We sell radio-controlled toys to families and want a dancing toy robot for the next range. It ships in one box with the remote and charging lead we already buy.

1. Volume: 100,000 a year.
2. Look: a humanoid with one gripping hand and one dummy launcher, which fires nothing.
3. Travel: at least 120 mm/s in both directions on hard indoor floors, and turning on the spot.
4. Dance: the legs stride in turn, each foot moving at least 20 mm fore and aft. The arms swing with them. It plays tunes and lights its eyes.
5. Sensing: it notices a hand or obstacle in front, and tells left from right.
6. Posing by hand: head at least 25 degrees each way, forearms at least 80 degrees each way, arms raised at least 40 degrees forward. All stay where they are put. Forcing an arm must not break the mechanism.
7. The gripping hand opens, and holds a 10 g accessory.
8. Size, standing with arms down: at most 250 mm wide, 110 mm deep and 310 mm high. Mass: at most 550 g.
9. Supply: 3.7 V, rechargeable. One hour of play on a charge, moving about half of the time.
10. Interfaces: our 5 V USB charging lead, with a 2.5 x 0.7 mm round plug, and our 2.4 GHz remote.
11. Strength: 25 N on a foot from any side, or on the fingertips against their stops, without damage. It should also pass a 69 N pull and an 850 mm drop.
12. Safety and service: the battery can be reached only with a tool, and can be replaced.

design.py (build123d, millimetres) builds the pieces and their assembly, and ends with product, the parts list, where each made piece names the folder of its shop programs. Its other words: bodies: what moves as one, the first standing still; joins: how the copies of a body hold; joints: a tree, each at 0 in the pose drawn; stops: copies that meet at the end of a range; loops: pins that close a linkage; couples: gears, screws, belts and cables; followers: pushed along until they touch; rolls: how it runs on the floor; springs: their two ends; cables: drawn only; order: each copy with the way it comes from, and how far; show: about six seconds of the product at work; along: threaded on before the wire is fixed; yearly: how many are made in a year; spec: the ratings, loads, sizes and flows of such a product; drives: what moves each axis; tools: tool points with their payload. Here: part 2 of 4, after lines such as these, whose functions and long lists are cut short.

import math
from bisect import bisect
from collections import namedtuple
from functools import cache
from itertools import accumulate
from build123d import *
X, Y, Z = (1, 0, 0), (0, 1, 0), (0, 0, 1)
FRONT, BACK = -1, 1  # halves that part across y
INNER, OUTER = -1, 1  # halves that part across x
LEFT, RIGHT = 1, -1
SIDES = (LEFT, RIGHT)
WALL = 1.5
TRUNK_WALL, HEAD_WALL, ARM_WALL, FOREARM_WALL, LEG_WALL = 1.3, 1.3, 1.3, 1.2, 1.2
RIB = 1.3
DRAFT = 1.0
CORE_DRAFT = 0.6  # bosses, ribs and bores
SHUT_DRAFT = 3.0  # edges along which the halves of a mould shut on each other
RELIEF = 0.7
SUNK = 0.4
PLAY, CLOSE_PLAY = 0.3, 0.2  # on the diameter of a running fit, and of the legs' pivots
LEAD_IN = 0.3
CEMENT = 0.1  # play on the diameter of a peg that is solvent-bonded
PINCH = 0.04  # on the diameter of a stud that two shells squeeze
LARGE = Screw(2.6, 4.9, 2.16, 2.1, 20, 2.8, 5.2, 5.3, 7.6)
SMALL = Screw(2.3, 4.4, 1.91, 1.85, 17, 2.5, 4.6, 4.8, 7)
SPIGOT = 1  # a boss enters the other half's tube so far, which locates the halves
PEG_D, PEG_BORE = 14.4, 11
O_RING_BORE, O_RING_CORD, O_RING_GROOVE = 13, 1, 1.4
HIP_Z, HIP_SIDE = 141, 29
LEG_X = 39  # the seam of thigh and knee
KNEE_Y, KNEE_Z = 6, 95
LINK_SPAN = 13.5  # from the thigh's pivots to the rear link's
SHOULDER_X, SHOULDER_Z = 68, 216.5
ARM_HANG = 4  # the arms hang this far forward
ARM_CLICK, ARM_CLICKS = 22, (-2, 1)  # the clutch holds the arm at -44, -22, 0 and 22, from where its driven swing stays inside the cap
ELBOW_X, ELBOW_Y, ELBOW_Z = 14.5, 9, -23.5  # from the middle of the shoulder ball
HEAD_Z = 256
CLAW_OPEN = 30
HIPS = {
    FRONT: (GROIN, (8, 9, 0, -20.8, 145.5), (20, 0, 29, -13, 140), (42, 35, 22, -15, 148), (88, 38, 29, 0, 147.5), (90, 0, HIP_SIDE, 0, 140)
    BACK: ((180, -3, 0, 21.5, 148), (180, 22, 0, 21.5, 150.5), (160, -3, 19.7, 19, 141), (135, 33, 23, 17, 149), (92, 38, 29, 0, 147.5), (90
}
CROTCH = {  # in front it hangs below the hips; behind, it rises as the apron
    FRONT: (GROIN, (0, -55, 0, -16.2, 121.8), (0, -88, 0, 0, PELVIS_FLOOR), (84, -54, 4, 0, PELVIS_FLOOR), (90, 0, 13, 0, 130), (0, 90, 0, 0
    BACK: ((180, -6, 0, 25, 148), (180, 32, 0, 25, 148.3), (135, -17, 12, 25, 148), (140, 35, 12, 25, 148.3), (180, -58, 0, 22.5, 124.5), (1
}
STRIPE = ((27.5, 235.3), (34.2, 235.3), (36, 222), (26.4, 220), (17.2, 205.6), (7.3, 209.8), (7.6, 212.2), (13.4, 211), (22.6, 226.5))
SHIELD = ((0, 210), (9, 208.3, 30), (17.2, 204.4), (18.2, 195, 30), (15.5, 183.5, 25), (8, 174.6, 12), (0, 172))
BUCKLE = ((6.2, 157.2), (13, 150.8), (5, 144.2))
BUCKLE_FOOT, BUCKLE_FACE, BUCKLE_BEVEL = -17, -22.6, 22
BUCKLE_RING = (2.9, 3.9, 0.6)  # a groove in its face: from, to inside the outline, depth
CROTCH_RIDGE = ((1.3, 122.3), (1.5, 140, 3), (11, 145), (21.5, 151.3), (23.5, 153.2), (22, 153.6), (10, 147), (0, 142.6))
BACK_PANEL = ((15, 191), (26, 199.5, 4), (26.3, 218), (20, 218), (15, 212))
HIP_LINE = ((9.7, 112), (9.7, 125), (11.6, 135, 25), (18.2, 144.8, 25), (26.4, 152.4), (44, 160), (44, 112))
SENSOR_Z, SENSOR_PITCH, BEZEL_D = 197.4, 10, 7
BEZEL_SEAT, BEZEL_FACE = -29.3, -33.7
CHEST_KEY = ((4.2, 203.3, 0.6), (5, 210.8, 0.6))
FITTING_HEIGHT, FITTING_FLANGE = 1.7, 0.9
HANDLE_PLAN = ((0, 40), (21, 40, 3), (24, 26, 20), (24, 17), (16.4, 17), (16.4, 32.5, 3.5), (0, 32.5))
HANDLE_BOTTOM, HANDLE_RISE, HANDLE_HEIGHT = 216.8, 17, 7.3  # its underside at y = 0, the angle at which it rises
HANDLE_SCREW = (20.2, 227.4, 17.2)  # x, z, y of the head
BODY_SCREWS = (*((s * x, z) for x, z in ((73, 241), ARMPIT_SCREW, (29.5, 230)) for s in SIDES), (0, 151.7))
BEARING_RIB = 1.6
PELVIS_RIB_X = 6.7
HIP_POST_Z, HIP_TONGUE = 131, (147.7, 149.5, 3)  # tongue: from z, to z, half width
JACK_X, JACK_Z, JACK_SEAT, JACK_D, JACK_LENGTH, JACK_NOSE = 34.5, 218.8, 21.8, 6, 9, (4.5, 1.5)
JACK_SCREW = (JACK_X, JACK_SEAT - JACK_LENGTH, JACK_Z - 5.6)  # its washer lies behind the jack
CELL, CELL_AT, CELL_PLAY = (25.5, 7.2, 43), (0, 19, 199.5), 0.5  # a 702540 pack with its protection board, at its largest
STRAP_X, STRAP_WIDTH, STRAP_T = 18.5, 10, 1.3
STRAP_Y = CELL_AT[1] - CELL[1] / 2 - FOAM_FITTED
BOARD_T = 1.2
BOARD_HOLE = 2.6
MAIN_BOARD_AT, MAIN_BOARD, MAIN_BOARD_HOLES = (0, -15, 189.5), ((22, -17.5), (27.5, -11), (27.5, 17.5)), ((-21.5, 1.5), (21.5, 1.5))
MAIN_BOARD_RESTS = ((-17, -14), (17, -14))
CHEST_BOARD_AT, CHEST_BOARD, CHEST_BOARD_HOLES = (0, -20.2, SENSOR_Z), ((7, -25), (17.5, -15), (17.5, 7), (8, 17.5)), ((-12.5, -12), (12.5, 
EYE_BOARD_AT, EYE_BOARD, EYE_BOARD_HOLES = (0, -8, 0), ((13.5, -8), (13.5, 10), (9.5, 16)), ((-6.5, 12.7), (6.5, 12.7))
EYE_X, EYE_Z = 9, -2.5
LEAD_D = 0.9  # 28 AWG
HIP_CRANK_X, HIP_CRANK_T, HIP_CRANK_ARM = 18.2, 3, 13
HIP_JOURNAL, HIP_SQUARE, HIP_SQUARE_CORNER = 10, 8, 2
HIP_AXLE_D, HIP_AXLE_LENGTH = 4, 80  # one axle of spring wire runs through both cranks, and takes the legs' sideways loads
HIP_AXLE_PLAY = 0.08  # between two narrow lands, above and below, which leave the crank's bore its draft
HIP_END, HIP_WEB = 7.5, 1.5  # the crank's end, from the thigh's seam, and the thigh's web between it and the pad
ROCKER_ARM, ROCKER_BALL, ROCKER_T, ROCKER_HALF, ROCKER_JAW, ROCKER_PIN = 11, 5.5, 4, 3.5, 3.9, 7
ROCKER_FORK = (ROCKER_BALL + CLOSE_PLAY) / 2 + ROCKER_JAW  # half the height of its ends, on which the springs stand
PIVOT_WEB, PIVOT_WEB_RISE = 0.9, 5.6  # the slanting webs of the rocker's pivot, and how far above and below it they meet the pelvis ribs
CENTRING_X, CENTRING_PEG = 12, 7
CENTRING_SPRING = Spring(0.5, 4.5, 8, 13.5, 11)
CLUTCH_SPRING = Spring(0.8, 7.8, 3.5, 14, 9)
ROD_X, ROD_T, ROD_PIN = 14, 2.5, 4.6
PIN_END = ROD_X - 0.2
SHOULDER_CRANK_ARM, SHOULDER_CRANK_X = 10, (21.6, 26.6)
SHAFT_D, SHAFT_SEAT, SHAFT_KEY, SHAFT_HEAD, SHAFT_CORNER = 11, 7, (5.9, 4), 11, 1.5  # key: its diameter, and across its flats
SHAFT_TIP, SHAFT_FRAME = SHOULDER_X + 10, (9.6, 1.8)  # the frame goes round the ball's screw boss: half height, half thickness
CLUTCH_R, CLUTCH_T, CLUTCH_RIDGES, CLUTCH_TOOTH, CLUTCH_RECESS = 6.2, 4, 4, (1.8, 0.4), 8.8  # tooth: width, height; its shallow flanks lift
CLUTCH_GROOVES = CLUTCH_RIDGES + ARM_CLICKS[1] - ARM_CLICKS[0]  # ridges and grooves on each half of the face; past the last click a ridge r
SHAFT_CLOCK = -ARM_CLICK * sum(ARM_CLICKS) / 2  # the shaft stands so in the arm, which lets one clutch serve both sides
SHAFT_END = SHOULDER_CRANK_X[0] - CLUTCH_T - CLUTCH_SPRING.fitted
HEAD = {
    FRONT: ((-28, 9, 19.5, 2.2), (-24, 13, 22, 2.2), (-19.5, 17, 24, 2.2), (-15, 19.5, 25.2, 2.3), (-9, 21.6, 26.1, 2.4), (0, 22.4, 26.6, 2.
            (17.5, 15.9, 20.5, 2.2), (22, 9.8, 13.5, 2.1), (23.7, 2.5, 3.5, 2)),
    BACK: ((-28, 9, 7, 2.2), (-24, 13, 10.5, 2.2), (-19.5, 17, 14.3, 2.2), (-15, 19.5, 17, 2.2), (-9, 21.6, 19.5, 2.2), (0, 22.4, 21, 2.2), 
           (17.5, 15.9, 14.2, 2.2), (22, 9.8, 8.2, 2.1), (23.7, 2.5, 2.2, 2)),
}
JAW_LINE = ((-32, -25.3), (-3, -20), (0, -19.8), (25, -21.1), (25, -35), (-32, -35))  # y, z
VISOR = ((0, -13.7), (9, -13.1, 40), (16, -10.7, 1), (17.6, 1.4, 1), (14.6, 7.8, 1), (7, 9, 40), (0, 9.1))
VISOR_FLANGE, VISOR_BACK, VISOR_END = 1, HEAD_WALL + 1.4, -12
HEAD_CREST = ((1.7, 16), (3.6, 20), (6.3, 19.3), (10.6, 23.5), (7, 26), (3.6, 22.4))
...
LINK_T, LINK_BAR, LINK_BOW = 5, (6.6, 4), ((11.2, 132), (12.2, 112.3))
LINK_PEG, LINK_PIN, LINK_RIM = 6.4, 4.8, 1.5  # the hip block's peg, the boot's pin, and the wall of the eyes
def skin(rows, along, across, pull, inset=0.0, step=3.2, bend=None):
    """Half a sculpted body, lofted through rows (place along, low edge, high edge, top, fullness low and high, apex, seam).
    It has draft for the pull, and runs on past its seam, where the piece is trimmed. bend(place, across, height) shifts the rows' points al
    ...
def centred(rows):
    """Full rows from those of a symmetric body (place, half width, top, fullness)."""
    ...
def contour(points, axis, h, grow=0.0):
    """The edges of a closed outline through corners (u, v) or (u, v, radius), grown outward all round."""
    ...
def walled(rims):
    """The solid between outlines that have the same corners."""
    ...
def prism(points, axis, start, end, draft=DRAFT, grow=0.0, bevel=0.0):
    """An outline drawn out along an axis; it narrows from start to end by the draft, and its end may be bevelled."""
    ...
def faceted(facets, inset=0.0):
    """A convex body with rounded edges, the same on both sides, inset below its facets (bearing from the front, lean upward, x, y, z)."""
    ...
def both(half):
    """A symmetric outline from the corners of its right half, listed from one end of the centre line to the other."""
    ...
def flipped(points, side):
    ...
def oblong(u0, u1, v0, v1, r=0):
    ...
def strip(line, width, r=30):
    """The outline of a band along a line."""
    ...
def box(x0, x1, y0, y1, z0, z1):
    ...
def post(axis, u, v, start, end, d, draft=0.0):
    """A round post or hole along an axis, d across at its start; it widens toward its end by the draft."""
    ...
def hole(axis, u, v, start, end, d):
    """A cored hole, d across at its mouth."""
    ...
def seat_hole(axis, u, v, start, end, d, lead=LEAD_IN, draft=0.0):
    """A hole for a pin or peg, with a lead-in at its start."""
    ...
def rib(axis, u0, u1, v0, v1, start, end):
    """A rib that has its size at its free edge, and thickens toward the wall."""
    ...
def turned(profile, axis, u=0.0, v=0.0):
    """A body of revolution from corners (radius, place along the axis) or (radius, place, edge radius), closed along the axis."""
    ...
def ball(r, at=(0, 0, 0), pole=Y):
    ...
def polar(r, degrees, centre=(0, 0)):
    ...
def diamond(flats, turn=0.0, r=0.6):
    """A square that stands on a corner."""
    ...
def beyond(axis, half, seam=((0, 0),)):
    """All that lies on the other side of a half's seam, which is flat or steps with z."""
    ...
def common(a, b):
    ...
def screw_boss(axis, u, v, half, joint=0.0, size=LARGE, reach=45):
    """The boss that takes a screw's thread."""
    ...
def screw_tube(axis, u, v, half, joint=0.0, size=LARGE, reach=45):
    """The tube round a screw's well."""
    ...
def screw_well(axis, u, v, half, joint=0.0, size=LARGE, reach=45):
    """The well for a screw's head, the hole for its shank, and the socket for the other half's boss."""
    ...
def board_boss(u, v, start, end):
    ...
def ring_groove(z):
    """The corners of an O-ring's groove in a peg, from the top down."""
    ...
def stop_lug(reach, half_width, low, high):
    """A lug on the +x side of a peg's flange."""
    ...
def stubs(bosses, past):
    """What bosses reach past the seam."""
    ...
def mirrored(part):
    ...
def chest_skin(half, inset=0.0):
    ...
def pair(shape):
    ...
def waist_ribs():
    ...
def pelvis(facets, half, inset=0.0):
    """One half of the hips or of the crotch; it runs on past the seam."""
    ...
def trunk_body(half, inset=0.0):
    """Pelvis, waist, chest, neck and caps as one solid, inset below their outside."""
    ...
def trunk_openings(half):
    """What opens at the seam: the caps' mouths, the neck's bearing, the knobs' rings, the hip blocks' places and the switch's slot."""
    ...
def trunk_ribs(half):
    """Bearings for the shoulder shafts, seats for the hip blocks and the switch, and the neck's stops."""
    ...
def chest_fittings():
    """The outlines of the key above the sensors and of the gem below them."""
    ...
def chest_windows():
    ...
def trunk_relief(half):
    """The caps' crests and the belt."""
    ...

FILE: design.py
def spring_seat(side):
    """A fin under a roof. As the linkage goes in, the rocker finds its pivot first; then the fin's ramp presses the spring down from its free length."""
    x, seat = CENTRING_X, HIP_Z + ROCKER_FORK + CENTRING_SPRING.fitted + 0.05
    roof, lip, edge = seat + CENTRING_SPRING.free - CENTRING_SPRING.fitted + 0.5, CENTRING_SPRING.outer / 2 + 0.9, -4.2
    half = ((0, seat), (0.8, seat), (0.8, roof), (lip, roof), (lip, seat - 1.5), (lip + 1.1, seat - 1.5), (lip + 1.1, roof + 1.1), (0, roof + 1.1))
    ramp = prism(((edge + 0.15, roof), (CENTRING_SPRING.outer / 2 - ROCKER_ARM, seat - 0.1), (edge + 0.15, seat - 0.1)), X, side * (x - 1.5), side * (x + 1.5), 0)
    return prism([(side * x + u, z) for u, z in both(half)], Y, edge, -25, -CORE_DRAFT).cut(ramp)


def rocker_pivot():
    """A hollow post. In front of the rocker, webs tie it to the four pelvis ribs, and a spine to the screw boss above and the floor below."""
    face, nose, r = -ROCKER_ARM - ROCKER_T / 2 - 0.1, -HIP_AXLE_D / 2 - 0.7, ROCKER_PIN / 2
    x, edge = PELVIS_RIB_X + RIB / 2, face - 0.2
    pivot = turned(((r - 1, nose), (r - 0.09, nose - 1.5), (r, face), (r + 1, face), (r + 1.2, -28)), Y, 0, HIP_Z)
    web = prism(strip(((-x, HIP_Z - PIVOT_WEB_RISE), (x, HIP_Z + PIVOT_WEB_RISE)), PIVOT_WEB), Y, edge, -28, -CORE_DRAFT)
    spine = rib(Y, -RIB / 2, RIB / 2, 118, BODY_SCREWS[-1][1] - LARGE.pilot, edge, -28)
    return pivot.fuse(spine, *pair(web)).cut(hole(Y, 0, HIP_Z, nose, -28, 3.4))


@cache
def make_body_front():
    past = beyond(Y, FRONT)
    bosses = [screw_boss(Y, x, z, FRONT) for x, z in BODY_SCREWS]
    _, board_y, board_z = MAIN_BOARD_AT
    inside = [
        *trunk_ribs(FRONT), *bosses, *(spring_seat(s) for s in SIDES),
        *(board_boss(x, SENSOR_Z + z, CHEST_BOARD_AT[1] - BOARD_T, -40) for x, z in CHEST_BOARD_HOLES),
        *(board_boss(x, board_z + z, board_y, -40) for x, z in MAIN_BOARD_HOLES), *(post(Y, x, board_z + z, board_y, -40, 2.4, CORE_DRAFT) for x, z in MAIN_BOARD_RESTS),
        prism(oblong(-14.8, 14.8, SENSOR_Z - 4.3, SENSOR_Z + 4.3, 4), Y, BEZEL_SEAT, -36, -DRAFT),  # seat for the bezels
        rocker_pivot(),
    ]
    near, far, depth = BUCKLE_RING
    groove = prism(both(BUCKLE), Y, BUCKLE_FACE - 0.1, BUCKLE_FACE + depth, 15, -near).cut(prism(both(BUCKLE), Y, BUCKLE_FACE + depth + 0.1, BUCKLE_FACE - 0.2, 15, 0.3 - far))
    buckle = prism(both(BUCKLE), Y, BUCKLE_FOOT, BUCKLE_FACE, BUCKLE_BEVEL, 0.4).cut(groove)
    ridge = common(pelvis(HIPS, FRONT, -RELIEF).fuse(pelvis(CROTCH, FRONT, -RELIEF)), prism(both(CROTCH_RIDGE), Y, -2, -28, grow=0.3))
    plates = [prism(both(SHIELD), Y, -20, -38), *(prism(flipped(STRIPE, s), Y, -5, -38, grow=0.3) for s in SIDES)]
    with BuildPart() as shell:
        add(trunk_body(FRONT))
        add([*trunk_relief(FRONT), *waist_ribs(), ridge, common(chest_skin(FRONT, -RELIEF), Compound(plates))])
        add(buckle)
        add(trunk_body(FRONT, TRUNK_WALL).cut(*inside), mode=Mode.SUBTRACT)
        add([past, *trunk_openings(FRONT), *chest_windows()], mode=Mode.SUBTRACT)
        add(stubs(bosses, past))
    return shell.part


def back_holes():
    x, z, seat = HANDLE_SCREW
    r, mouth = JACK_D / 2, JACK_NOSE[0] / 2 + 0.1
    jack = turned(((r + 0.42, JACK_SCREW[1] - 0.1), (r + 0.4, JACK_SEAT - 8.1), (r + 0.11, JACK_SEAT - 7.5), (r + 0.03, JACK_SEAT), (mouth, JACK_SEAT), (mouth + 0.2, 32)), Y, JACK_X, JACK_Z)
    return [*(hole(Y, s * x, z, seat - 0.5, 28, SMALL.clear + 0.1) for s in SIDES), jack]


@cache
def make_body_back():
    past = beyond(Y, BACK)
    (width, depth, length), (_, cell_y, cell_z) = CELL, CELL_AT
    x, z, seat = HANDLE_SCREW
    pocket = oblong(-width / 2, width / 2, cell_z - length / 2, cell_z + length / 2)
    inside = [
        *trunk_ribs(BACK),
        *(screw_tube(Y, u, v, BACK) for u, v in BODY_SCREWS),
        *(board_boss(s * STRAP_X, cell_z, STRAP_Y, 40) for s in SIDES),
        prism(pocket, Y, cell_y - 1.5, 35, -CORE_DRAFT, CELL_PLAY + 1.1).cut(prism(pocket, Y, cell_y - 3, 36, CORE_DRAFT, CELL_PLAY)),
        *(rib(Y, s * 5.5, s * (5.5 + RIB), cell_z - 16, cell_z + 14, cell_y + depth / 2, 35) for s in SIDES),
        *(post(Y, s * x, z, seat, 30, SMALL.well + 1.4, CORE_DRAFT) for s in SIDES),
        post(Y, JACK_X, JACK_Z, JACK_SEAT - 8, 32, JACK_D + 2.6, CORE_DRAFT), board_boss(JACK_X, JACK_SCREW[2], JACK_SCREW[1], 40),
    ]
    with BuildPart() as shell:
        add(trunk_body(BACK))
        add(trunk_relief(BACK))
        add(prism(both(BACK_PANEL), Y, 34, 20).cut(chest_skin(BACK, SUNK)), mode=Mode.SUBTRACT)
        add(trunk_body(BACK, TRUNK_WALL).cut(*inside), mode=Mode.SUBTRACT)
        add([past, *trunk_openings(BACK), *back_holes(), *(screw_well(Y, u, v, BACK) for u, v in BODY_SCREWS)], mode=Mode.SUBTRACT)
    return shell.part


def chest_fitting(outline):
    """A cap that goes through the chest from inside; its barrel rests on the chest board."""
    board = CHEST_BOARD_AT[1] - BOARD_T
    with BuildPart() as fitting:
        add(common(chest_skin(FRONT, -FITTING_HEIGHT), prism(outline, Y, -23, -38, grow=-0.05)))
        add(common(chest_skin(FRONT, TRUNK_WALL + 0.08), prism(outline, Y, board, -38, grow=FITTING_FLANGE).cut(prism(oblong(-9, 9, CHEST_KEY[1][1] + 0.1, 220), Y, board + 1, -39, -DRAFT))))
        add(common(chest_skin(FRONT, 0.1), prism([p[:2] for p in outline], Y, board + 1, -38, grow=-1.2)), mode=Mode.SUBTRACT)
    return fitting.part


@cache
def make_chest_key():
    return chest_fitting(chest_fittings()[0])


@cache
def make_chest_gem():
    return chest_fitting(chest_fittings()[1])


@cache
def make_bezel():
    """Stands on the chest board, z forward."""
    board = CHEST_BOARD_AT[1] - BOARD_T
    seat, face, r = board - BEZEL_SEAT, board - BEZEL_FACE, BEZEL_D / 2
    with BuildPart() as bezel:
        with BuildSketch(Plane.XZ):
            Polygon((r + 0.35, 0), (r + 1.3, 0), (r + 0.8, seat), (r - 0.05, seat), (r - 0.1, face - 0.4), (r - 0.4, face), (r - 1, face), (r - 1.4, face - 0.6), (r - 1.3, seat + 1), (r - 0.9, seat - 0.2), (r - 0.85, seat - 1.1), (r - 0.2, seat - 1.8), align=None)
        revolve(axis=Axis.Z)
    return bezel.part


@cache
def make_cell_strap():
    """Presses the cell into its pocket through the foam pad"""
    with BuildPart() as strap:
        with BuildSketch():
            RectangleRounded(2 * STRAP_X + 6, STRAP_WIDTH, 3)
            with Locations(*((s * STRAP_X, 0) for s in SIDES)):
                Circle(BOARD_HOLE / 2, mode=Mode.SUBTRACT)
        extrude(amount=STRAP_T)
    return strap.part


def under_handle(height):
    """All that lies below a sloping plane, so high above the handle's underside."""
    return box(-90, 90, -90, 90, -90, height).moved(Pos(0, 0, HANDLE_BOTTOM) * Rot(HANDLE_RISE, 0, 0))


def handle_pilots():
    x, z, seat = HANDLE_SCREW
    return [hole(Y, s * x, z, 0, seat + 11, SMALL.pilot + 0.5) for s in SIDES]


def handle_body(inset=0.0):
    return common(prism(both(HANDLE_PLAN), Z, HANDLE_BOTTOM, HANDLE_BOTTOM + 24, DRAFT, 0.15 - inset), under_handle(HANDLE_HEIGHT - inset))


def handle_channel(inset):
    """The bar is hollow from below."""
    return common(handle_body(inset), prism(oblong(-30, 30, 30, 50), Z, HANDLE_BOTTOM, 245))


@cache
def make_handle():
    with BuildPart() as handle:
        add(handle_body())
        fillet(max(handle.faces(), key=lambda face: face.normal_at().Z).edges(), 0.8)
        add([under_handle(0), handle_channel(WALL), chest_skin(BACK, -0.03), *handle_pilots()], mode=Mode.SUBTRACT)
    return handle.part


# Hip blocks: the sides of the pelvis, with the hip bearings and the rear links' pegs


def hip_skin(inset=0.0):
    return common(faceted((*HIPS[FRONT], *HIPS[BACK]), inset), box(2, 40, -30, 30, 100, 170))


def hip_room(extended=False):
    """The place of a hip block, 0.4 clear of the trunk's shells; extended, it is the cavity's side of the block's mould."""
    line = [(HIP_LINE[1][0], 50), *HIP_LINE[1:-1], (HIP_LINE[-2][0], 210), (100, 210), (100, 50)] if extended else HIP_LINE
    return walled([contour(line, Y, y, -0.4 - (abs(y) + 2) * math.tan(math.radians(SHUT_DRAFT))) for y in (-50, 0, 50)])


def hip_block(side):
    """The left one has the screw's well; the right one takes its thread."""
    z0, z1, wide = HIP_TONGUE
    tube = post(X, 0, HIP_POST_Z, 0, 40, LARGE.tube, CORE_DRAFT)
    tongue = prism(oblong(-wide, wide, z0, z1), X, PELVIS_RIB_X - 1, 35, -CORE_DRAFT, -0.05)
    bearing = post(X, 0, HIP_Z, HIP_CRANK_X + HIP_CRANK_T / 2 + 0.15, 40, HIP_JOURNAL + 3, CORE_DRAFT)
    peg, root = LEG_X - LINK_T / 2 - 0.2, HIP_CRANK_X + HIP_CRANK_T / 2 + 1.5
    r, tip = LINK_PEG / 2, peg + LINK_T + 0.2
    webs = [rib(X, -2.6, 2.6, low, high, root - 0.9, 40) for low, high in ((HIP_POST_Z + 3, HIP_Z - 5.6), (HIP_Z + 5.6, z0 + 0.5))]
    brace = [post(X, LINK_SPAN, HIP_Z, root, 40, 8.4, CORE_DRAFT), rib(X, 5.7, LINK_SPAN - 3, HIP_Z - 1, HIP_Z + 1, root + 0.5, 40)]
    with BuildPart() as block:
        add(hip_skin())
        add([post(X, 0, HIP_Z, HIP_SIDE, 27, HIP_JOURNAL + 3.6), turned(((r + 1.8, 18), (r + 1, peg), (r + 0.25, peg), (r, peg + 0.25), (r - 0.05, tip - 0.4), (r - 0.4, tip)), X, LINK_SPAN, HIP_Z)])
        add(hip_skin(TRUNK_WALL).cut(tube, tongue, bearing, *brace, *webs), mode=Mode.SUBTRACT)
        add(hip_room(), mode=Mode.INTERSECT)
        add([tube.cut(hip_room(), box(20, 50, -20, 20, 0, 200)), tongue.cut(hip_room(), box(30, 50, -20, 20, 0, 200))])
        holes = [seat_hole(X, 0, HIP_Z, root - 1.4, 31, HIP_JOURNAL + CLOSE_PLAY, draft=CORE_DRAFT), hole(X, *WIRE_PORT, 18, 31, WIRE_PORT_D + 0.2), post(X, LINK_SPAN, HIP_Z, 18, peg - 2, 4, -DRAFT)]
        if side == LEFT:
            holes.append(screw_well(X, 0, HIP_POST_Z, OUTER))
        else:
            add(post(X, 0, HIP_POST_Z, -SPIGOT, 0.5, LARGE.boss))
            holes.append(turned(((LARGE.pilot / 2, -2), (LARGE.pilot / 2, 7), (LARGE.well / 2, 7), (LARGE.well / 2 + 0.3, 35)), X, 0, HIP_POST_Z))
        add(holes, mode=Mode.SUBTRACT)
    return block.part


@cache
def make_left_hip_block():
    return hip_block(LEFT)


@cache
def make_right_hip_block():
    return mirrored(hip_block(RIGHT))


# Linkage: cranks, clutch and shafts are drawn for the left side, about their own axis, at their x in the robot


def crank_pin(y, start):
    """The pin for a push rod's eye, with a lead-in."""
    return turned(((ROD_PIN / 2, start), (ROD_PIN / 2, PIN_END + 0.3), (ROD_PIN / 2 - 0.3, PIN_END)), X, y, 0)


def hip_square(play=0.0):
    """The crank's square, which goes through both halves of the thigh."""
    return prism(diamond(HIP_SQUARE + play, r=HIP_SQUARE_CORNER), X, HIP_SIDE + 0.3 - play, LEG_X + HIP_END, CORE_DRAFT)

@cache
def make_hip_crank():
    inner, outer = HIP_CRANK_X - HIP_CRANK_T / 2, HIP_CRANK_X + HIP_CRANK_T / 2
    end, r = HIP_AXLE_LENGTH / 2 + 0.2, (HIP_AXLE_D + HIP_AXLE_PLAY) / 2
    bore = common(post(X, 0, 0, end, inner, 2 * r + 0.02, CORE_DRAFT), box(inner, end, -2 * r, 2 * r, -r, r))
    with BuildPart() as crank:
        with BuildSketch(Plane.YZ.offset(inner)):
            Circle(HIP_JOURNAL / 2 + 0.8)
            with Locations((HIP_CRANK_ARM / 2, 0)):
                SlotCenterToCenter(HIP_CRANK_ARM, 6.4)
            arm = ((-4, 4.4), (3 - ROCKER_ARM, 2.1), (1.6 - ROCKER_ARM, 2.1))
            Polygon(*arm, *((y, -z) for y, z in reversed(arm)), align=None)
        extrude(amount=HIP_CRANK_T)
        add([ball(ROCKER_BALL / 2, (HIP_CRANK_X, -ROCKER_ARM, 0), X), crank_pin(HIP_CRANK_ARM, inner), post(X, HIP_CRANK_ARM, 0, outer, outer + 0.7, SMALL.boss)])
        add([post(X, 0, 0, outer, HIP_SIDE + 0.3, HIP_JOURNAL, -CORE_DRAFT), hip_square()])
        chamfer(crank.faces().sort_by(Axis.X)[-1].edges(), LEAD_IN)
        add([bore, turned(((r + 0.8, inner), (r - 0.2, inner + 1)), X), post(X, 0, 0, HIP_SIDE, LEG_X + HIP_END, LARGE.pilot), post(X, HIP_CRANK_ARM, 0, PIN_END, outer + 1, SMALL.pilot)], mode=Mode.SUBTRACT)
    return crank.part


@cache
def make_rocker():
    """A see-saw: when one leg swings forward it swings the other back. The hip axle behind its hub keeps it on its pivot."""
    jaw, root, back = ROCKER_FORK - ROCKER_JAW, HIP_CRANK_X - ROCKER_BALL / 2 - 0.3, ROCKER_ARM - HIP_AXLE_D / 2 - 0.2
    step, bore = CENTRING_X - CENTRING_SPRING.outer / 2, ROCKER_PIN + CLOSE_PLAY
    upper = ((4, 4.7), (PELVIS_RIB_X, ROCKER_HALF, 2), (step - 0.3, ROCKER_HALF, 0.6), (step - 0.1, ROCKER_FORK), (HIP_CRANK_X - 1.5, ROCKER_FORK, 2), (HIP_CRANK_X + 2.2, jaw + 1.4), (HIP_CRANK_X + 2.2, jaw + LEAD_IN), (HIP_CRANK_X + 1.7, jaw), (root, jaw, 1))
    outline = both((*upper, *((x, -z, *r) for x, z, *r in reversed(upper))))
    with BuildPart() as rocker:
        for half in (FRONT, BACK):
            add([prism(outline, Y, 0, half * ROCKER_T / 2, 0), post(Y, 0, 0, 0, half * ROCKER_T / 2, bore + 5)])
        add(post(Y, 0, 0, 0, back, bore + 3, -CORE_DRAFT))
        add([turned(((1.5, ROCKER_FORK - 0.5), (1.5, ROCKER_FORK + CENTRING_PEG - 1), (1, ROCKER_FORK + CENTRING_PEG)), Z, s * CENTRING_X, 0) for s in SIDES])
        add(turned(((bore / 2 + 0.5, -ROCKER_T / 2), (bore / 2, 0.5 - ROCKER_T / 2), (bore / 2, 0), (bore / 2 + 0.1, back)), Y), mode=Mode.SUBTRACT)
    return rocker.part


ROD_RUN, ROD_RISE = HIP_CRANK_ARM + SHOULDER_CRANK_ARM, SHOULDER_Z - HIP_Z


@cache
def make_push_rod():
    length = math.hypot(ROD_RUN, ROD_RISE)
    with BuildPart() as rod:
        with BuildSketch():
            with Locations((length / 2, 0)):
                Rectangle(length, 4)
            with Locations((0, 0), (length, 0)):
                Circle(ROD_PIN / 2 + 1.5)
                Circle(ROD_PIN / 2 + PLAY / 2 - 0.05, mode=Mode.SUBTRACT)
        extrude(amount=ROD_T)
    return rod.part


def clutch_teeth(count, grow=0.0):
    """Two opposite fans of radial ridges on the clutch's face, which point toward the shoulder."""
    (width, height), face = CLUTCH_TOOTH, SHOULDER_CRANK_X[0]
    ridge = prism(((face - 0.2, -width / 2 - grow), (face, -width / 2 - grow), (face + height + grow, -0.1), (face + height + grow, 0.1), (face, width / 2 + grow), (face - 0.2, width / 2 + grow)), Y, CLUTCH_RECESS / 2 + 0.1 - 30 * grow, CLUTCH_R - 0.2 + 20 * grow, 0)
    return [ridge.rotate(Axis.X, fan + ARM_CLICK * (k - (count - 1) / 2)) for fan in (0, 180) for k in range(count)]


@cache
def make_shoulder_crank():
    inner, outer = SHOULDER_CRANK_X
    with BuildPart() as crank:
        add(post(X, 0, 0, outer, inner, 2 * CLUTCH_R, -CORE_DRAFT))
        add([*clutch_teeth(CLUTCH_GROOVES, 0.02), post(X, 0, 0, inner - 1, inner + CLUTCH_TOOTH[1] + 0.1, CLUTCH_RECESS)], mode=Mode.SUBTRACT)
        with BuildSketch(Plane.YZ.offset(outer)):
            with Locations((-SHOULDER_CRANK_ARM / 2, 0)):
                SlotCenterToCenter(SHOULDER_CRANK_ARM, 6.6)
        extrude(amount=-3)
        add([post(X, -SHOULDER_CRANK_ARM, 0, outer - 2, ROD_X + ROD_T + 0.2, 6.4, -CORE_DRAFT), crank_pin(-SHOULDER_CRANK_ARM, ROD_X + ROD_T + 0.2)])
        add([hole(X, 0, 0, inner - 1, outer + 1, SHAFT_SEAT + PLAY), hole(X, -SHOULDER_CRANK_ARM, 0, PIN_END, outer + 1, SMALL.pilot)], mode=Mode.SUBTRACT)
    return crank.part


def shaft_key(start, end, play=0.0):
    d, flats = (size + play for size in SHAFT_KEY)
    return common(post(X, 0, 0, start, end, d), box(start, end, -flats / 2, flats / 2, -d, d))


@cache
def make_clutch_disc():
    face = SHOULDER_CRANK_X[0]
    with BuildPart() as disc:
        add([post(X, 0, 0, face, face - 2, 2 * CLUTCH_R), post(X, 0, 0, face - 2, face - CLUTCH_T, CLUTCH_SPRING.outer + 1.2), *clutch_teeth(CLUTCH_RIDGES)])
        add(shaft_key(face + 1, face - CLUTCH_T - 1, CLOSE_PLAY), mode=Mode.SUBTRACT)
    return disc.part


SHAFT_COLLAR = SHOULDER_X + BALL_FLAT + WALL + 0.2


def shaft_bores():
    """The core from the arm's end, and the screw's pilot hole."""
    face = SHOULDER_CRANK_X[0]
    step, end = SHOULDER_CRANK_X[1], SHAFT_TIP + 15
    return [turned(((1.9, face + 3), (1.95, step + 1.5), (3, step + 3), (3 + (end - step) * math.tan(math.radians(CORE_DRAFT)), end)), X), post(X, 0, 0, face + 1, -10, SMALL.pilot - 0.27, CORE_DRAFT)]


@cache
def make_shoulder_shaft():
    """It goes right through the ball, and lies in its wall, in a square seat and in a round seat beyond the screw."""
    (face, step), (high, thick), r = SHOULDER_CRANK_X, SHAFT_FRAME, SHAFT_D / 2
    x, z = SHOULDER_X + BALL_SCREW[0], abs(BALL_SCREW[1])
    frame = ((SHAFT_COLLAR + 4, r - 1), (x - 3, high, 3), (x + 3, high, 3), (SHAFT_TIP - 2.5, r - 1))
    window = oblong(x - LARGE.boss / 2 - 0.4, x + LARGE.boss / 2 + 0.4, -z - 3.6, z + 3.6, 2.7)
    with BuildPart() as shaft:
        add(turned(((SHAFT_SEAT / 2 - 0.3, face + 0.9), (SHAFT_SEAT / 2, face + 1.2), (SHAFT_SEAT / 2, step), (r, step), (r, SHAFT_COLLAR), (r + 1.8, SHAFT_COLLAR + 0.05), (r + 1.8, SHAFT_COLLAR + 1.55), (r - 0.1, SHAFT_COLLAR + 1.65), (r - 0.1, SHAFT_TIP - 0.3), (r - 0.4, SHAFT_TIP)), X))
        add([shaft_key(SHAFT_END, face + 1), prism(diamond(SHAFT_HEAD, r=SHAFT_CORNER), X, SHAFT_COLLAR + 1, SHAFT_COLLAR + 3.8, 0)])
        add([prism([*frame, *((u, -v, *round_) for u, v, *round_ in reversed(frame))], Y, 0, half * thick, 0) for half in (FRONT, BACK)])
        chamfer(shaft.faces().sort_by(Axis.X)[0].edges(), LEAD_IN)
        add([*shaft_bores(), *(prism(window, Y, 0, half * 9, -DRAFT) for half in (FRONT, BACK))], mode=Mode.SUBTRACT)
    return shaft.part


def coil(spring):
    with BuildPart() as tube:
        with BuildSketch():
            Circle(spring.outer / 2)
            Circle(spring.outer / 2 - spring.wire, mode=Mode.SUBTRACT)
        extrude(amount=spring.fitted)
    return tube.part


@cache
def make_clutch_spring():
    return coil(CLUTCH_SPRING)


@cache
def make_centring_spring():
    return coil(CENTRING_SPRING)


# Head, about the middle of its ears


def head_skin(half, inset=0.0):
    return skin(centred(HEAD[half]), Z, X, (0, half, 0), inset)


NECK_PLATE = NECK_TOP + 1.4 - HEAD_Z  # the underside of the head's floor


def head_openings():
    """What opens at the seam: the underside and the ears' holes."""
    return [prism(JAW_LINE, X, -30, 30, 0), *(post(X, 0, 0, s * 17, s * 26, 2 * EAR_NECK - PINCH) for s in SIDES)]


def visor_window():
    return prism(both(VISOR), Y, -8, -30, grow=0.15)


def ear_pads():
    return [turned(((11.5, s * 19.3), (9.2, s * (EAR_SEAT - 0.1)), (5, s * EAR_SEAT)), X) for s in SIDES]


def neck_plate(half):
    return rib(Y, -25, 25, NECK_PLATE + 0.1, NECK_PLATE + 1.3, 0, half * 30).cut(post(Z, 0, 0, -25, -15, PEG_D + 0.1))


@cache
def make_head_front():
    past = beyond(Y, FRONT)
    bosses = [screw_boss(Y, x, z, FRONT, joint, SMALL) for x, z, joint in HEAD_SCREWS]
    board = [board_boss(x, z, EYE_BOARD_AT[1] - BOARD_T - MASK_DEPTH, -30) for x, z in EYE_BOARD_HOLES]
    x, z, _ = HEAD_SCREWS[0]
    r = SMALL.boss / 2 + 0.02
    web = prism(oblong(x - r, x + r, z - r, 28, r - 0.2), Y, 0, -30, -CORE_DRAFT).cut(post(Y, x, z, 1, -31, SMALL.pilot + 1))  # ties the upper boss to the crown
    with BuildPart() as shell:
        add(head_skin(FRONT))
        add([*ear_pads(), common(head_skin(FRONT, -RELIEF), Compound([prism(both(HEAD_CREST), Y, 0.8, -30), prism(both(CHIN), Y, -12, -30)]))])
        add(head_skin(FRONT, HEAD_WALL).cut(neck_plate(FRONT), *bosses, *board, web), mode=Mode.SUBTRACT)
        add([past, visor_window(), *head_openings()], mode=Mode.SUBTRACT)
        add(stubs(bosses, past))
    return shell.part


def head_vents():
    slots = [prism(oblong(x - length / 2, x + length / 2, z - VENT_WIDTH / 2, z + VENT_WIDTH / 2, 0.8), Y, 13, 25, -DRAFT) for x, z, length in VENTS]
    return [*slots, post(Y, 0, VENT_HOLE[0], 13, 25, VENT_HOLE[1], DRAFT)]


def neck_room():
    """Room in the back shell for the neck's collar and for the front shell's lower boss."""
    x, z, joint = HEAD_SCREWS[1]
    return [box(-4, 4, 0, 10.8, -25, NECK_PLATE - 0.03), post(Y, x, z, 5, joint, SMALL.boss + 0.5)]


@cache
def make_head_back():
    _, seat, z = SPEAKER_AT
    rests = [post(Y, *polar(SPEAKER_D / 2 - 0.9, a, (0, z)), seat, 25, 2.4, CORE_DRAFT) for a in (52, 128, 235, 305)]
    guides = [post(Y, *polar(SPEAKER_D / 2 + 1.35, a, (0, z)), seat - SPEAKER_T, 25, 2.5, CORE_DRAFT) for a in (25, 155, 215, 325)]
    with BuildPart() as shell:
        add(head_skin(BACK))
        add([*ear_pads(), common(head_skin(BACK, -0.4), prism(both(((4.2, -22), (5.6, -5), (6, 12), (4.6, 26))), Y, -0.8, 28))])
        add(head_skin(BACK, HEAD_WALL).cut(neck_plate(BACK), *rests, *guides, *(screw_tube(Y, x, v, BACK, joint, SMALL) for x, v, joint in HEAD_SCREWS)), mode=Mode.SUBTRACT)
        add([beyond(Y, BACK), *head_openings(), *neck_room(), *head_vents(), *(screw_well(Y, x, v, BACK, joint, SMALL) for x, v, joint in HEAD_SCREWS)], mode=Mode.SUBTRACT)
    return shell.part


@cache
def make_visor():
    with BuildPart() as visor:
        add(common(head_skin(FRONT, 0.1), prism(both(VISOR), Y, VISOR_END, -30, grow=-0.03)))
        add(common(head_skin(FRONT, HEAD_WALL + 0.04), prism(oblong(-25, 25, VISOR[0][1] - VISOR_FLANGE, VISOR[-1][1] + VISOR_FLANGE), Y, VISOR_END, -30, CORE_DRAFT)))
        add([head_skin(FRONT, VISOR_BACK), prism(oblong(-3, 3, -20, VISOR[0][1] - 0.1), Y, -4, -30, -DRAFT)], mode=Mode.SUBTRACT)
    return visor.part


def mask_bores():
    return [post(Y, s * EYE_X, EYE_Z, EYE_BOARD_AT[1] - BOARD_T, -26, 6, -DRAFT) for s in SIDES]


@cache
def make_eye_mask():
    """Two light tubes, whose ends keep the visor in its window"""
    board = EYE_BOARD_AT[1] - BOARD_T
    face = board - MASK_DEPTH
    with BuildPart() as mask:
        add(prism(both(((13.6, -7.3, 3), (13.6, 5, 3), (9.2, 15.4, 2.5))), Y, face + 1.2, face, 0))
        add([post(Y, x, z, face + 0.5, board, 4.8) for x, z in EYE_BOARD_HOLES])
        add([common(head_skin(FRONT, VISOR_BACK + 0.04), post(Y, s * EYE_X, EYE_Z, face + 0.5, -30, 8.2, -DRAFT)) for s in SIDES])
        add([*mask_bores(), *(post(Y, x, z, board, face, SMALL.clear) for x, z in EYE_BOARD_HOLES)], mode=Mode.SUBTRACT)
    return mask.part


def stud_bore(neck, depth):
    """The hollow of the ear and of the forearm's button, from inside."""
    return post(Z, 0, 0, depth, -8, 2 * neck - 2.8, DRAFT)


def ear_slots():
    return [prism(oblong(z - 0.55, z + 0.55, -1.8, 1.8, 0.5), Z, 7, 5, 0) for z in (-2.4, 0, 2.4)]


@cache
def make_ear():
    """z points outward from its seat on the head; the groove lies between the head's shells, and the rim stands clear of their gates' scars."""
    with BuildPart() as ear:
        add(turned(((7.5, -4.6), (7.5, -3.5), (EAR_NECK, -3.4), (EAR_NECK, 0), (EAR_NECK + 0.7, 0.02), (EAR_NECK + 0.8, 0.6), (8.8, 0.65), (8.7, 2.1, 0.7), (7.4, 2.3), (7.1, 5, 1.3), (3, 5.7, 8), (0, 5.8)), Z))
        add([stud_bore(EAR_NECK, 3.6), *ear_slots()], mode=Mode.SUBTRACT)
    return ear.part


def neck_bore():
    return post(Z, 0, 0, -30, 10, PEG_BORE - 0.2, CORE_DRAFT)


@cache
def make_neck():
    """The head's lower screw boss goes through it, and its hooks lie on the head's floor; its groove turns between the trunk's shells"""
    top, r = NECK_TOP - HEAD_Z, PEG_D / 2
    under = top - NECK_BEARING - 0.2
    _, z, _ = HEAD_SCREWS[1]
    hook = stop_lug(*NECK_HOOK, NECK_PLATE + 1.45, NECK_PLATE + 3.2)
    with BuildPart() as neck:
        journal = ((r, top + 0.05), *ring_groove(top - NECK_BEARING / 2), (r, under))
        add(turned(((5, z + 4.5), (r - 0.4, z + 4.4), (r, z + 4), (r, NECK_PLATE), (10.5, NECK_PLATE - 0.15), (10.5, top + 0.2), *journal, (9.3, under - 0.1), (9.3, under - 1.4), (5, under - 1.65)), Z))
        add([stop_lug(*NECK_LUG, under - 1.35, under - 0.15), *pair(hook)])
        add([neck_bore(), post(Y, 0, z, 10, -10, SMALL.boss + 0.15, CORE_DRAFT)], mode=Mode.SUBTRACT)
    return neck.part


@cache
def make_cable_clamp():
    """Two leads lie tight in each notch; the neck's bore squeezes it shut on them."""
    with BuildPart() as clamp:
        with BuildSketch():
            Circle(CLAMP_D / 2)
            with Locations(*((s * (NECK_LEAD_X + 2 - LEAD_D / 2), 0) for s in SIDES)):
                Rectangle(4, 2 * LEAD_D, mode=Mode.SUBTRACT)
        extrude(amount=CLAMP_T)
    return clamp.part


# Upper arms, about the middle of the ball


def upper_arm_body(half, inset=0.0):
    c, s = polar(1, ARM_SLANT)
    rows = tuple((at, low, high, back if half == BACK else -front, 2.1, 2.1, apex, half * seam) for at, low, high, front, back, apex, seam in UPPER_ARM)
    flat = BALL_FLAT + inset
    with BuildPart() as body:
        add(skin(rows, (s, 0, -c), (c, 0, s), (0, half, 0), inset, 2.2))
        add(prism(oblong(-20, 40, -60, ELBOW_Z + 0.1 + inset), Y, ELBOW_Y - half * 4, ELBOW_Y + half * 20, -CORE_DRAFT), mode=Mode.SUBTRACT)
        add(ball(BALL_R - inset, pole=(-0.6, 0, 0.8)))
        add(prism(oblong(-30, flat - 0.03, -30, 30), Y, -half * 2, half * 20, -DRAFT), mode=Mode.SUBTRACT)
    return body.part


def upper_arm_past(half):
    """The other side of the seam, which runs round the ball's middle and steps back along the arm."""
    return beyond(Y, half, [(-at, y) for at, y in reversed(UPPER_ARM_SEAM)]).rotate(Axis.Y, -ARM_SLANT)


def upper_arm_openings():
    r = (SHAFT_D + 0.1) / 2
    return [turned(((0, BALL_FLAT - 2), (r, BALL_FLAT - 1), (r, BALL_FLAT + ARM_WALL + 1)), X), post(Z, ELBOW_X, ELBOW_Y, ELBOW_Z + ARM_WALL + 1, ELBOW_Z - 10, PEG_BORE)]


def upper_arm(half):
    past = upper_arm_past(half)
    (flange, top, bottom), (reach, lug), r = ELBOW_FLANGE, ELBOW_LUG, PEG_D / 2
    peg = turned([(a, ELBOW_Z + h) for a, h in ((r, 1), *ring_groove(ELBOW_RING), (r, top), (flange, top - 0.08), (flange, bottom + 0.4), (flange - 0.3, bottom + 0.1), (r - 3, bottom - 0.1))], Z, ELBOW_X, ELBOW_Y)
    x = SHAFT_COLLAR + 1.85 - SHOULDER_X
    far = SHAFT_TIP - SHOULDER_X - 0.4
    lean, flats = ARM_HANG + SHAFT_CLOCK, SHAFT_HEAD + 0.1
    high, deep = polar((flats / 2 - SHAFT_CORNER) * math.sqrt(2), lean)
    mouth = prism(oblong(x - 1, x + 3, 0, -half * (high + SHAFT_CORNER + 0.02)), Y, half * deep, -half, -DRAFT)  # the square's corner goes in past the seam
    seats = [rib(Y, x, x + BEARING_RIB, -16, 16, 0, half * 20).cut(prism(diamond(flats, lean, SHAFT_CORNER), X, x - 1, x + 3, 0), mouth),
             rib(Y, far - BEARING_RIB, far, -9, 16, 0, half * 20).cut(post(X, 0, 0, 0, 20, SHAFT_D - 0.1))]
    boss = (screw_boss if half == FRONT else screw_tube)(Y, *BALL_SCREW, half, BALL_JOINT)
    with BuildPart() as shell:
        add(upper_arm_body(half))
        add([peg, stop_lug(reach, lug, ELBOW_Z + bottom + 0.2, ELBOW_Z + top - 0.2).moved(Pos(ELBOW_X, ELBOW_Y))])
        add(upper_arm_body(half, ARM_WALL).cut(*seats, boss), mode=Mode.SUBTRACT)
        add([past, *upper_arm_openings()], mode=Mode.SUBTRACT)
        if half == FRONT:
            add(stubs([boss], past))
        else:
            add(screw_well(Y, *BALL_SCREW, BACK, BALL_JOINT), mode=Mode.SUBTRACT)
    return shell.part


@cache
def make_left_upper_arm_front():
    return upper_arm(FRONT)


@cache
def make_left_upper_arm_back():
    return upper_arm(BACK)


@cache
def make_right_upper_arm_front():
    return mirrored(make_left_upper_arm_front())


@cache
def make_right_upper_arm_back():
    return mirrored(make_left_upper_arm_back())


# Forearms, about the elbow


def forearm_skin(side, half, inset=0.0):
    return skin(centred(FOREARM[side]), Z, X, (0, half, 0), inset)


def boss_sides(side):
    """The right forearm has a boss on both sides; the left has its button on the inner one."""
    return SIDES if side == RIGHT else (LEFT,)


def forearm_body(side, half, inset=0.0):
    r, x = FOREARM_BOSS_R - inset, FOREARM_BOSS_X - 1.4 * inset
    bosses = [turned(((r + 0.5, s * (19.5 - inset)), (r, s * (x - 0.1), 1 - inset * 0.4), (1.2, s * x)), X, 0, FOREARM_BOSS_Z) for s in boss_sides(side)]
    return forearm_skin(side, half, inset).fuse(*bosses)


def forearm_openings(side, half):
    """What opens at the seam: the elbow's bearing, the wrist, the dimples of the bosses and the button's hole."""
    bottom, r = FOREARM[side][0][0], BARREL_RING / 2 + 0.1
    holes = [turned(((0, 1.2), (PEG_D / 2 + 0.7, 0.2), ((PEG_D + PLAY) / 2, -0.35), ((PEG_D + PLAY) / 2, -8)), Z)]
    holes += [turned(((1.2, s * (FOREARM_BOSS_X - 0.6)), (4.2, s * (FOREARM_BOSS_X - 0.5)), (4.7, s * (FOREARM_BOSS_X + 1)), (0, s * (FOREARM_BOSS_X + 2))), X, 0, FOREARM_BOSS_Z) for s in boss_sides(side)]
    if side == LEFT:
        return [*holes, turned(((0, bottom - r / 2), (r, bottom - 0.1), (r, bottom + FOREARM_WALL + 0.5)), Z), post(X, 0, FOREARM_BOSS_Z, -19, -25, 2 * BUTTON_NECK - PINCH)]
    return [*holes, prism(oblong(-WRIST_GROOVE - 0.2, WRIST_GROOVE + 0.2, bottom - 1, bottom + FOREARM_WALL + 1), Y, -half, half * (WRIST_DEPTH + 0.1), SHUT_DRAFT, 0.5)]


def dowel(x, z, half):
    """The front half's hollow peg, or the back half's socket for it."""
    r = DOWEL_D / 2
    if half == FRONT:
        return turned(((r - 0.35, DOWEL_LENGTH), (r - 0.05, DOWEL_LENGTH - 0.3), (r, 0), (r + 0.5, 0), (r + 0.8, -25)), Y, x, z).cut(hole(Y, x, z, DOWEL_LENGTH, -25, 2.1))
    return post(Y, x, z, 0, 25, DOWEL_D + 2.4, CORE_DRAFT).cut(seat_hole(Y, x, z, 0, 25, DOWEL_D + CEMENT, draft=CORE_DRAFT))


def forearm(side, half):
    past, bottom = beyond(Y, half), FOREARM[side][0][0]
    (flange, top, under), (_, lug) = ELBOW_FLANGE, ELBOW_LUG
    screws = [(screw_boss if half == FRONT else screw_tube)(Y, x, z, half) for x, z in FOREARM_SCREWS[side]]
    dowels = [dowel(x, z, half) for x, z in FOREARM_DOWELS]
    inside = [*screws, *dowels, rib(Y, -side * (lug + 0.04), -side * (lug + 1.5), under - 1, top + 2, half * math.sqrt((flange + 0.3) ** 2 - lug**2), half * 25)]  # the elbow's stop
    if side == LEFT:  # a shelf over the barrels' flange, and the key that stops them turning
        inside.append(rib(Y, -25, 25, bottom + BARREL_FLANGE[1] + 0.3, bottom + BARREL_FLANGE[1] + 1.5, 0, half * 25).cut(post(Z, 0, 0, bottom, bottom + 8, BARREL_RING - 3)))
        inside.append(rib(Y, -0.7, 0.7, bottom + 1, bottom + BARREL_FLANGE[1] + 0.8, half * (BARREL_RING / 2 + 0.2), half * 25))
    lines = [prism(strip(line, LINE_WIDTH, 4), Y, half * 26, -half, CORE_DRAFT, 0.15) for line in FOREARM_LINES[side, half]]
    with BuildPart() as shell:
        add(forearm_body(side, half))
        add(turned(((10.9, -5.5), (9.6, -0.12, 0.6), (5, 0.1)), Z))
        add(Compound(lines).cut(forearm_skin(side, half, LINE_DEPTH), box(-30, 30, -30, 30, -5.2, 5)), mode=Mode.SUBTRACT)
        if side == LEFT:
            add(turned(((6.8, -21), (6.6, -BUTTON_SEAT + 0.05), (3, -BUTTON_SEAT)), X, 0, FOREARM_BOSS_Z))
        if (side, half) == (LEFT, FRONT):
            add(common(forearm_skin(side, half, -RELIEF), prism(both(EMBLEM), Y, -12, -26, grow=0.15)))
        add(forearm_body(side, half, FOREARM_WALL).cut(*inside), mode=Mode.SUBTRACT)
        add([past, *forearm_openings(side, half)], mode=Mode.SUBTRACT)
        if half == FRONT:
            add(stubs([*screws, *dowels], past))
        else:
            add([screw_well(Y, x, z, BACK) for x, z in FOREARM_SCREWS[side]], mode=Mode.SUBTRACT)
    return shell.part


@cache
def make_left_forearm_front():
    return forearm(LEFT, FRONT)


@cache
def make_left_forearm_back():
    return forearm(LEFT, BACK)


@cache
def make_right_forearm_front():
    return forearm(RIGHT, FRONT)


@cache
def make_right_forearm_back():
    return forearm(RIGHT, BACK)


@cache
def make_forearm_button():
    """z points outward from its seat; the groove lies between the forearm's shells."""
    with BuildPart() as button:
        add(turned(((6, -4.1), (6, -3), (BUTTON_NECK, -2.9), (BUTTON_NECK, 0), (6.7, 0.05), (6.3, 3.9, 0.9), (4.6, 4), (4.3, 3.5), (0, 3.8)), Z))
        add(stud_bore(BUTTON_NECK, 2), mode=Mode.SUBTRACT)
    return button.part


@cache
def make_barrels():
    """The dummy launcher; z = 0 is the forearm's lower end."""
    ring, drum, tip = BARREL_STEPS
    (under, top), a, b = BARREL_FLANGE, BARREL_RING / 2, BARREL_DRUM / 2
    spots = [polar(BARREL_CIRCLE, 250 + 360 * k / BARRELS) for k in range(BARRELS)]
    with BuildPart() as barrels:
        add(turned(((a + 1, top), (a + 1, under), (a, under), (a - 0.3, ring, 0.5), (b, ring), (b - 0.4, drum, 0.8), (0, drum)), Z))
        add([post(Z, x, y, drum + 1, tip, BARREL_D, -DRAFT) for x, y in spots])
        flute = prism(oblong(a - 0.8, a + 2, -1.3, 1.3), Z, -0.2, ring - 1, -DRAFT)
        add([flute.rotate(Axis.Z, 360 * k / FLUTES) for k in range(FLUTES)], mode=Mode.SUBTRACT)
        add(turned(((a - 1.7, top), (a - 2.1, ring + FOREARM_WALL), (b - FOREARM_WALL, ring + FOREARM_WALL), (b - FOREARM_WALL - 0.3, drum + FOREARM_WALL)), Z), mode=Mode.SUBTRACT)
        add([post(Z, x, y, tip, drum + 0.3, BARREL_D - 2.6, -DRAFT) for x, y in spots], mode=Mode.SUBTRACT)
        add([box(-0.9, 0.9, s * a, s * 20, under, top) for s in SIDES], mode=Mode.SUBTRACT)
    return barrels.part


@cache
def make_wrist_ring():
    """Lies between the right forearm and the palm; z = 0 is its top."""
    floor = FOREARM_WALL - RING_HEIGHT
    with BuildPart() as ring:
        with BuildSketch(Plane.XZ):
            with BuildLine():
                ThreePointArc((RING_BORE + 0.9, 0), (RING_R, -RING_HEIGHT / 2), (RING_BORE - 0.4, -RING_HEIGHT))
                Polyline((RING_BORE - 0.4, -RING_HEIGHT), (0, -RING_HEIGHT), (0, floor), (RING_BORE - 1, floor), (RING_BORE - 0.2, floor + 1), (RING_BORE, 0), (RING_BORE + 0.9, 0))
            make_face()
        revolve(axis=Axis.Z)
        with BuildSketch():
            Rectangle(2 * WRIST_HALF + 0.3, 2 * WRIST_DEPTH + 0.3)
        extrude(amount=-RING_HEIGHT, mode=Mode.SUBTRACT)
    return ring.part


# Claw, about the right elbow


def hand(points):
    return flipped(points, RIGHT)


def layers(plates, half, inset=0.0):
    """Outlines drawn out from the seam, each to its own depth, with bevelled edges."""
    return [prism(hand(outline), Y, -half * inset, half * (depth - inset), grow=-inset, bevel=0 if inset else CLAW_BEVEL) for outline, depth in plates]


def palm_body(half, inset=0.0):
    wrist = prism(oblong(-WRIST_HALF, WRIST_HALF, PALM_TOP - 0.8, FOREARM[RIGHT][0][0] - 0.1), Y, -half * inset, half * (WRIST_DEPTH - inset), grow=-inset)
    return wrist.fuse(*layers(PALM, half, inset))

def finger_gap(half):
    """Where the fingers leave the palm, and the room round their hub."""
    (u, z), deep = KNUCKLE, half * (PALM_DEPTH - PALM_WALL)
    return prism(hand(oblong(u - 4, u + 7, z - 9, z - 1.8)), Y, -half, deep, SHUT_DRAFT, 0.5).fuse(post(Y, -u, z, deep, -half, KNUCKLE_HUB + 0.4, CORE_DRAFT))


def ringed_boss(at, start, end, d, bore, floor):
    """A boss with a bevelled rim and a sunk middle."""
    way = math.copysign(1, end - start)
    return turned(((d / 2 + 0.05, start), (d / 2, end - way * 0.4), (d / 2 - 0.4, end), (bore / 2 + 0.2, end), (bore / 2, floor)), Y, *hand([at])[0])


def palm(half):
    end, (u, z), face = FOREARM[RIGHT][0][0], KNUCKLE, half * PALM_DEPTH
    (lean, _, lug), (distance, r), root = CLAW_LUG, CLAW_STOP, half * PALM[3][1]
    aside = math.degrees(math.asin((lug + r) / distance))
    floor = end + FOREARM_WALL
    tee = both(((WRIST_GROOVE, end - 1), (WRIST_GROOVE, floor + 0.3), (WRIST_HALF, floor + 0.3), (WRIST_HALF, floor + 2.3)))
    throats = (oblong(-5.4, 5.4, end - 3, floor + 1), oblong(-7.6, 4, PALM_TOP - 3, PALM_TOP + 3))
    pins = [polar(distance, 90 + lean + a, KNUCKLE) for a in (-aside, CLAW_OPEN + aside)]
    stops = [post(Y, *at, 0, face, 2 * r, CORE_DRAFT) for at in hand(pins)]
    webs = [prism(hand(strip((at, polar(distance, push, at)), RIB)), Y, 0, face, -CORE_DRAFT) for at, push in zip(pins, (lean, 180 + lean + CLAW_OPEN))]  # each stop pin is tied to the wall, the way the lug pushes it
    with BuildPart() as shell:
        add(palm_body(half))
        add([prism(tee, Y, 0, half * WRIST_DEPTH), *(prism(hand(outline), Y, half * 4.6, half * depth, bevel=CLAW_BEVEL) for outline, depth in THUMB_PLATES)])
        add([ringed_boss(THUMB_PIVOT, root - half, root + half * 1.2, THUMB_BOSS, 2.2, root + half * 0.5), ringed_boss(KNUCKLE, face - half * 1.2, face + half * 2, KNUCKLE_BOSS, 5.6, face + half * 0.2)])
        room = palm_body(half, PALM_WALL).fuse(finger_gap(half), *(prism(way, Y, -half, half * (WRIST_DEPTH - PALM_WALL)) for way in throats))
        add(room.cut(*stops, *webs), mode=Mode.SUBTRACT)
        if half == FRONT:
            add([post(Y, -u, z, PALM_DEPTH - PALM_WALL, face + 1, KNUCKLE_PIN - 0.4, CORE_DRAFT), turned(((2.3, face), (2.3, face - 0.8), (1.3, face - 1.6, 1.5), (0, face - 1.8)), Y, -u, z)])
            add(hole(Y, -u, z, PALM_DEPTH - PALM_WALL, PALM_DEPTH - PALM_WALL - SMALL.pilot_depth, SMALL.pilot), mode=Mode.SUBTRACT)
        else:
            add(post(Y, -u, z, 0, face + 1, SMALL.clear), mode=Mode.SUBTRACT)
    return shell.part


@cache
def make_palm_front():
    return palm(FRONT)


@cache
def make_palm_back():
    return palm(BACK)


def fingers(half):
    """Half of three fingers in one, each of three stepped segments, the middle one longest. The palm's halves squeeze an O-ring against their hub."""
    (u, z), (lean, length, lug), wide, (d, reach) = KNUCKLE, CLAW_LUG, PALM_DEPTH - PALM_WALL, FINGER_DOWEL
    tail = [polar(r, 90 + lean, polar(side * lug, lean, KNUCKLE)) for r, side in ((0, 1), (length, 1), (length, -1), (0, -1))]
    joint, side = hand([FINGER_JOINT])[0], half * FINGERS[2][1]
    with BuildPart() as shell:
        add(layers(FINGERS, half))
        add([prism(hand(tail), Y, 0, half * 8), post(Y, -u, z, 0, half * (wide - (0.05 if half == FRONT else 0.8 * O_RING_CORD)), KNUCKLE_HUB, -CORE_DRAFT)])
        add(ringed_boss(FINGER_JOINT, side - half, side + half * 1.1, FINGER_BOSS, 2.6, side + half * 0.4))
        add([prism(hand(FINGER_ROOM), Y, 0, half * FINGER_ROOM_DEPTH), post(Y, -u, z, 0, half * (wide + 1), KNUCKLE_PIN + 0.05, CORE_DRAFT)], mode=Mode.SUBTRACT)
        if half == FRONT:
            add(turned(((d / 2 - 0.35, reach), (d / 2 - 0.05, reach - 0.3), (d / 2, 0)), Y, *joint))
            add(hole(Y, *joint, reach, side + 2, d - 1.9), mode=Mode.SUBTRACT)
        else:
            add(seat_hole(Y, *joint, 0, side - 2, d + CEMENT, draft=CORE_DRAFT), mode=Mode.SUBTRACT)
    return shell.part


@cache
def make_fingers_front():
    return fingers(FRONT)


@cache
def make_fingers_back():
    return fingers(BACK)


# Thighs; x = 0 is the leg's seam


def scoop_rise(z, y, height):
    level, reach, rise = THIGH_SCOOP
    return rise * max(1 - ((z - level) / reach) ** 2, 0) ** 2 * abs(y / 16) ** 3 * math.tanh(max(height, 0) / 6) ** 2


def thigh_skin(half, inset=0.0):
    return skin(centred(THIGH[half]), Z, Y, (half, 0, 0), inset, *((1.7, scoop_rise) if half == INNER else ()))


def thigh_body(half, inset=0.0):
    """In front of the knee's tongue the room is open below."""
    tongue = ((KNEE_Y - TONGUE_R, 110), (KNEE_Y - TONGUE_R, KNEE_Z - TONGUE_R, TONGUE_R), (KNEE_Y + TONGUE_R, KNEE_Z - TONGUE_R, TONGUE_R), (KNEE_Y + TONGUE_R, 110))
    (y, z), *rest = THIGH_HEM
    hem = ((-26, z - 3.2), (y + 1.2 + inset, z - 3.2), (y + 1.2 + inset, z + 2)) if inset else ((-26, z), (y, z))
    with BuildPart() as body:
        add(thigh_skin(half, inset))
        add(prism([*hem, *rest, (26, 85), (-26, 85)], X, -half * 3, half * 22, -SHUT_DRAFT, inset), mode=Mode.SUBTRACT)
        add(prism([(*p[:2], *p[2:]) if len(p) > 2 else (p[0], 105.5 + 2.2 * inset) for p in tongue], X, -half * (0.7 + inset), half * (TONGUE_HALF - inset), grow=-inset * 1.05))
    return body.part


def thigh_openings(half):
    """What opens at the seam: the rear link's two windows, and the way for the motor's leads."""
    upper, lower = LINK_WINDOWS
    gap = half * (LINK_T / 2 + 0.8)
    leads = oblong(KNEE_Y - 9, KNEE_Y - 2, 84, KNEE_Z - 1)
    windows = ((upper, gap if half == OUTER else THIGH_FLAT - 1), (lower, gap), (leads, half * 2.6))
    return [prism(outline, X, -half, end, SHUT_DRAFT, abs(end) * math.tan(math.radians(SHUT_DRAFT - DRAFT))) for outline, end in windows]


def thigh_holes(half):
    """Holes along the pull."""
    knee = post(X, KNEE_Y, KNEE_Z, half * 9, half * 14, LARGE.tube + 0.25 + CLOSE_PLAY)
    square = hip_square(0.1).moved(Pos(-LEG_X, 0, HIP_Z))
    if half == INNER:
        return [knee, square, post(X, *WIRE_PORT, THIGH_FLAT - 1, THIGH_FLAT + 5, WIRE_PORT_D + 0.8)]
    return [knee, square, post(X, 0, HIP_Z, 0, 20, LARGE.clear), *(post(X, y, z, 12, 22, PAD_PEG + PLAY / 2) for y, z in PAD_PEGS)]


def thigh(half):
    past = beyond(X, half)
    hip = post(X, 0, HIP_Z, 0, half * 25, HIP_JOURNAL + 3, CORE_DRAFT)
    screw = (screw_boss if half == INNER else screw_tube)(X, *THIGH_SCREW, half)
    sockets = [post(X, y, z, 13, 25, PAD_PEG + 2.6, CORE_DRAFT) for y, z in PAD_PEGS if half == OUTER]
    with BuildPart() as shell:
        add(thigh_body(half))
        if half == INNER:
            add(post(X, 0, HIP_Z, THIGH_FLAT, THIGH_FLAT + 1.2, HIP_JOURNAL + 2, 20))  # runs against the hip block
        add(thigh_body(half, LEG_WALL).cut(hip, screw, *sockets), mode=Mode.SUBTRACT)
        add([past, *thigh_openings(half), *thigh_holes(half)], mode=Mode.SUBTRACT)
        if half == INNER:
            add(stubs([screw], past))
        else:
            add([screw_well(X, *THIGH_SCREW, OUTER), post(X, 0, HIP_Z, PAD_SEAT, 25, PAD_CUP + 0.2, CORE_DRAFT)], mode=Mode.SUBTRACT)
    return shell.part


@cache
def make_left_thigh_inner():
    return thigh(INNER)


@cache
def make_left_thigh_outer():
    return thigh(OUTER)


@cache
def make_right_thigh_inner():
    return mirrored(make_left_thigh_inner())


@cache
def make_right_thigh_outer():
    return mirrored(make_left_thigh_outer())


@cache
def make_thigh_pad():
    with BuildPart() as pad:
        add(common(thigh_skin(OUTER, -PAD_HEIGHT), prism(both(PAD), X, 2, 25)))
        add(common(thigh_skin(OUTER, -PAD_HEIGHT - RELIEF), prism(both(PAD_PANEL), X, 10, 25)))
        add(thigh_skin(OUTER, -0.04), mode=Mode.SUBTRACT)
        add([common(thigh_skin(OUTER, -PAD_HEIGHT / 2), turned(((PAD_PEG / 2 - 0.4, 13.2), (PAD_PEG / 2, 13.7), (PAD_PEG / 2, 25)), X, y, z)) for y, z in PAD_PEGS])
        add(common(thigh_skin(OUTER, -PAD_HEIGHT / 2), post(X, 0, HIP_Z, PAD_SEAT, 25, PAD_CUP, CORE_DRAFT)))
        add([post(X, 0, HIP_Z, PAD_SEAT + PAD_FLOOR, 25, LARGE.well, CORE_DRAFT), post(X, 0, HIP_Z, 0, 15, LARGE.clear)], mode=Mode.SUBTRACT)
    return pad.part
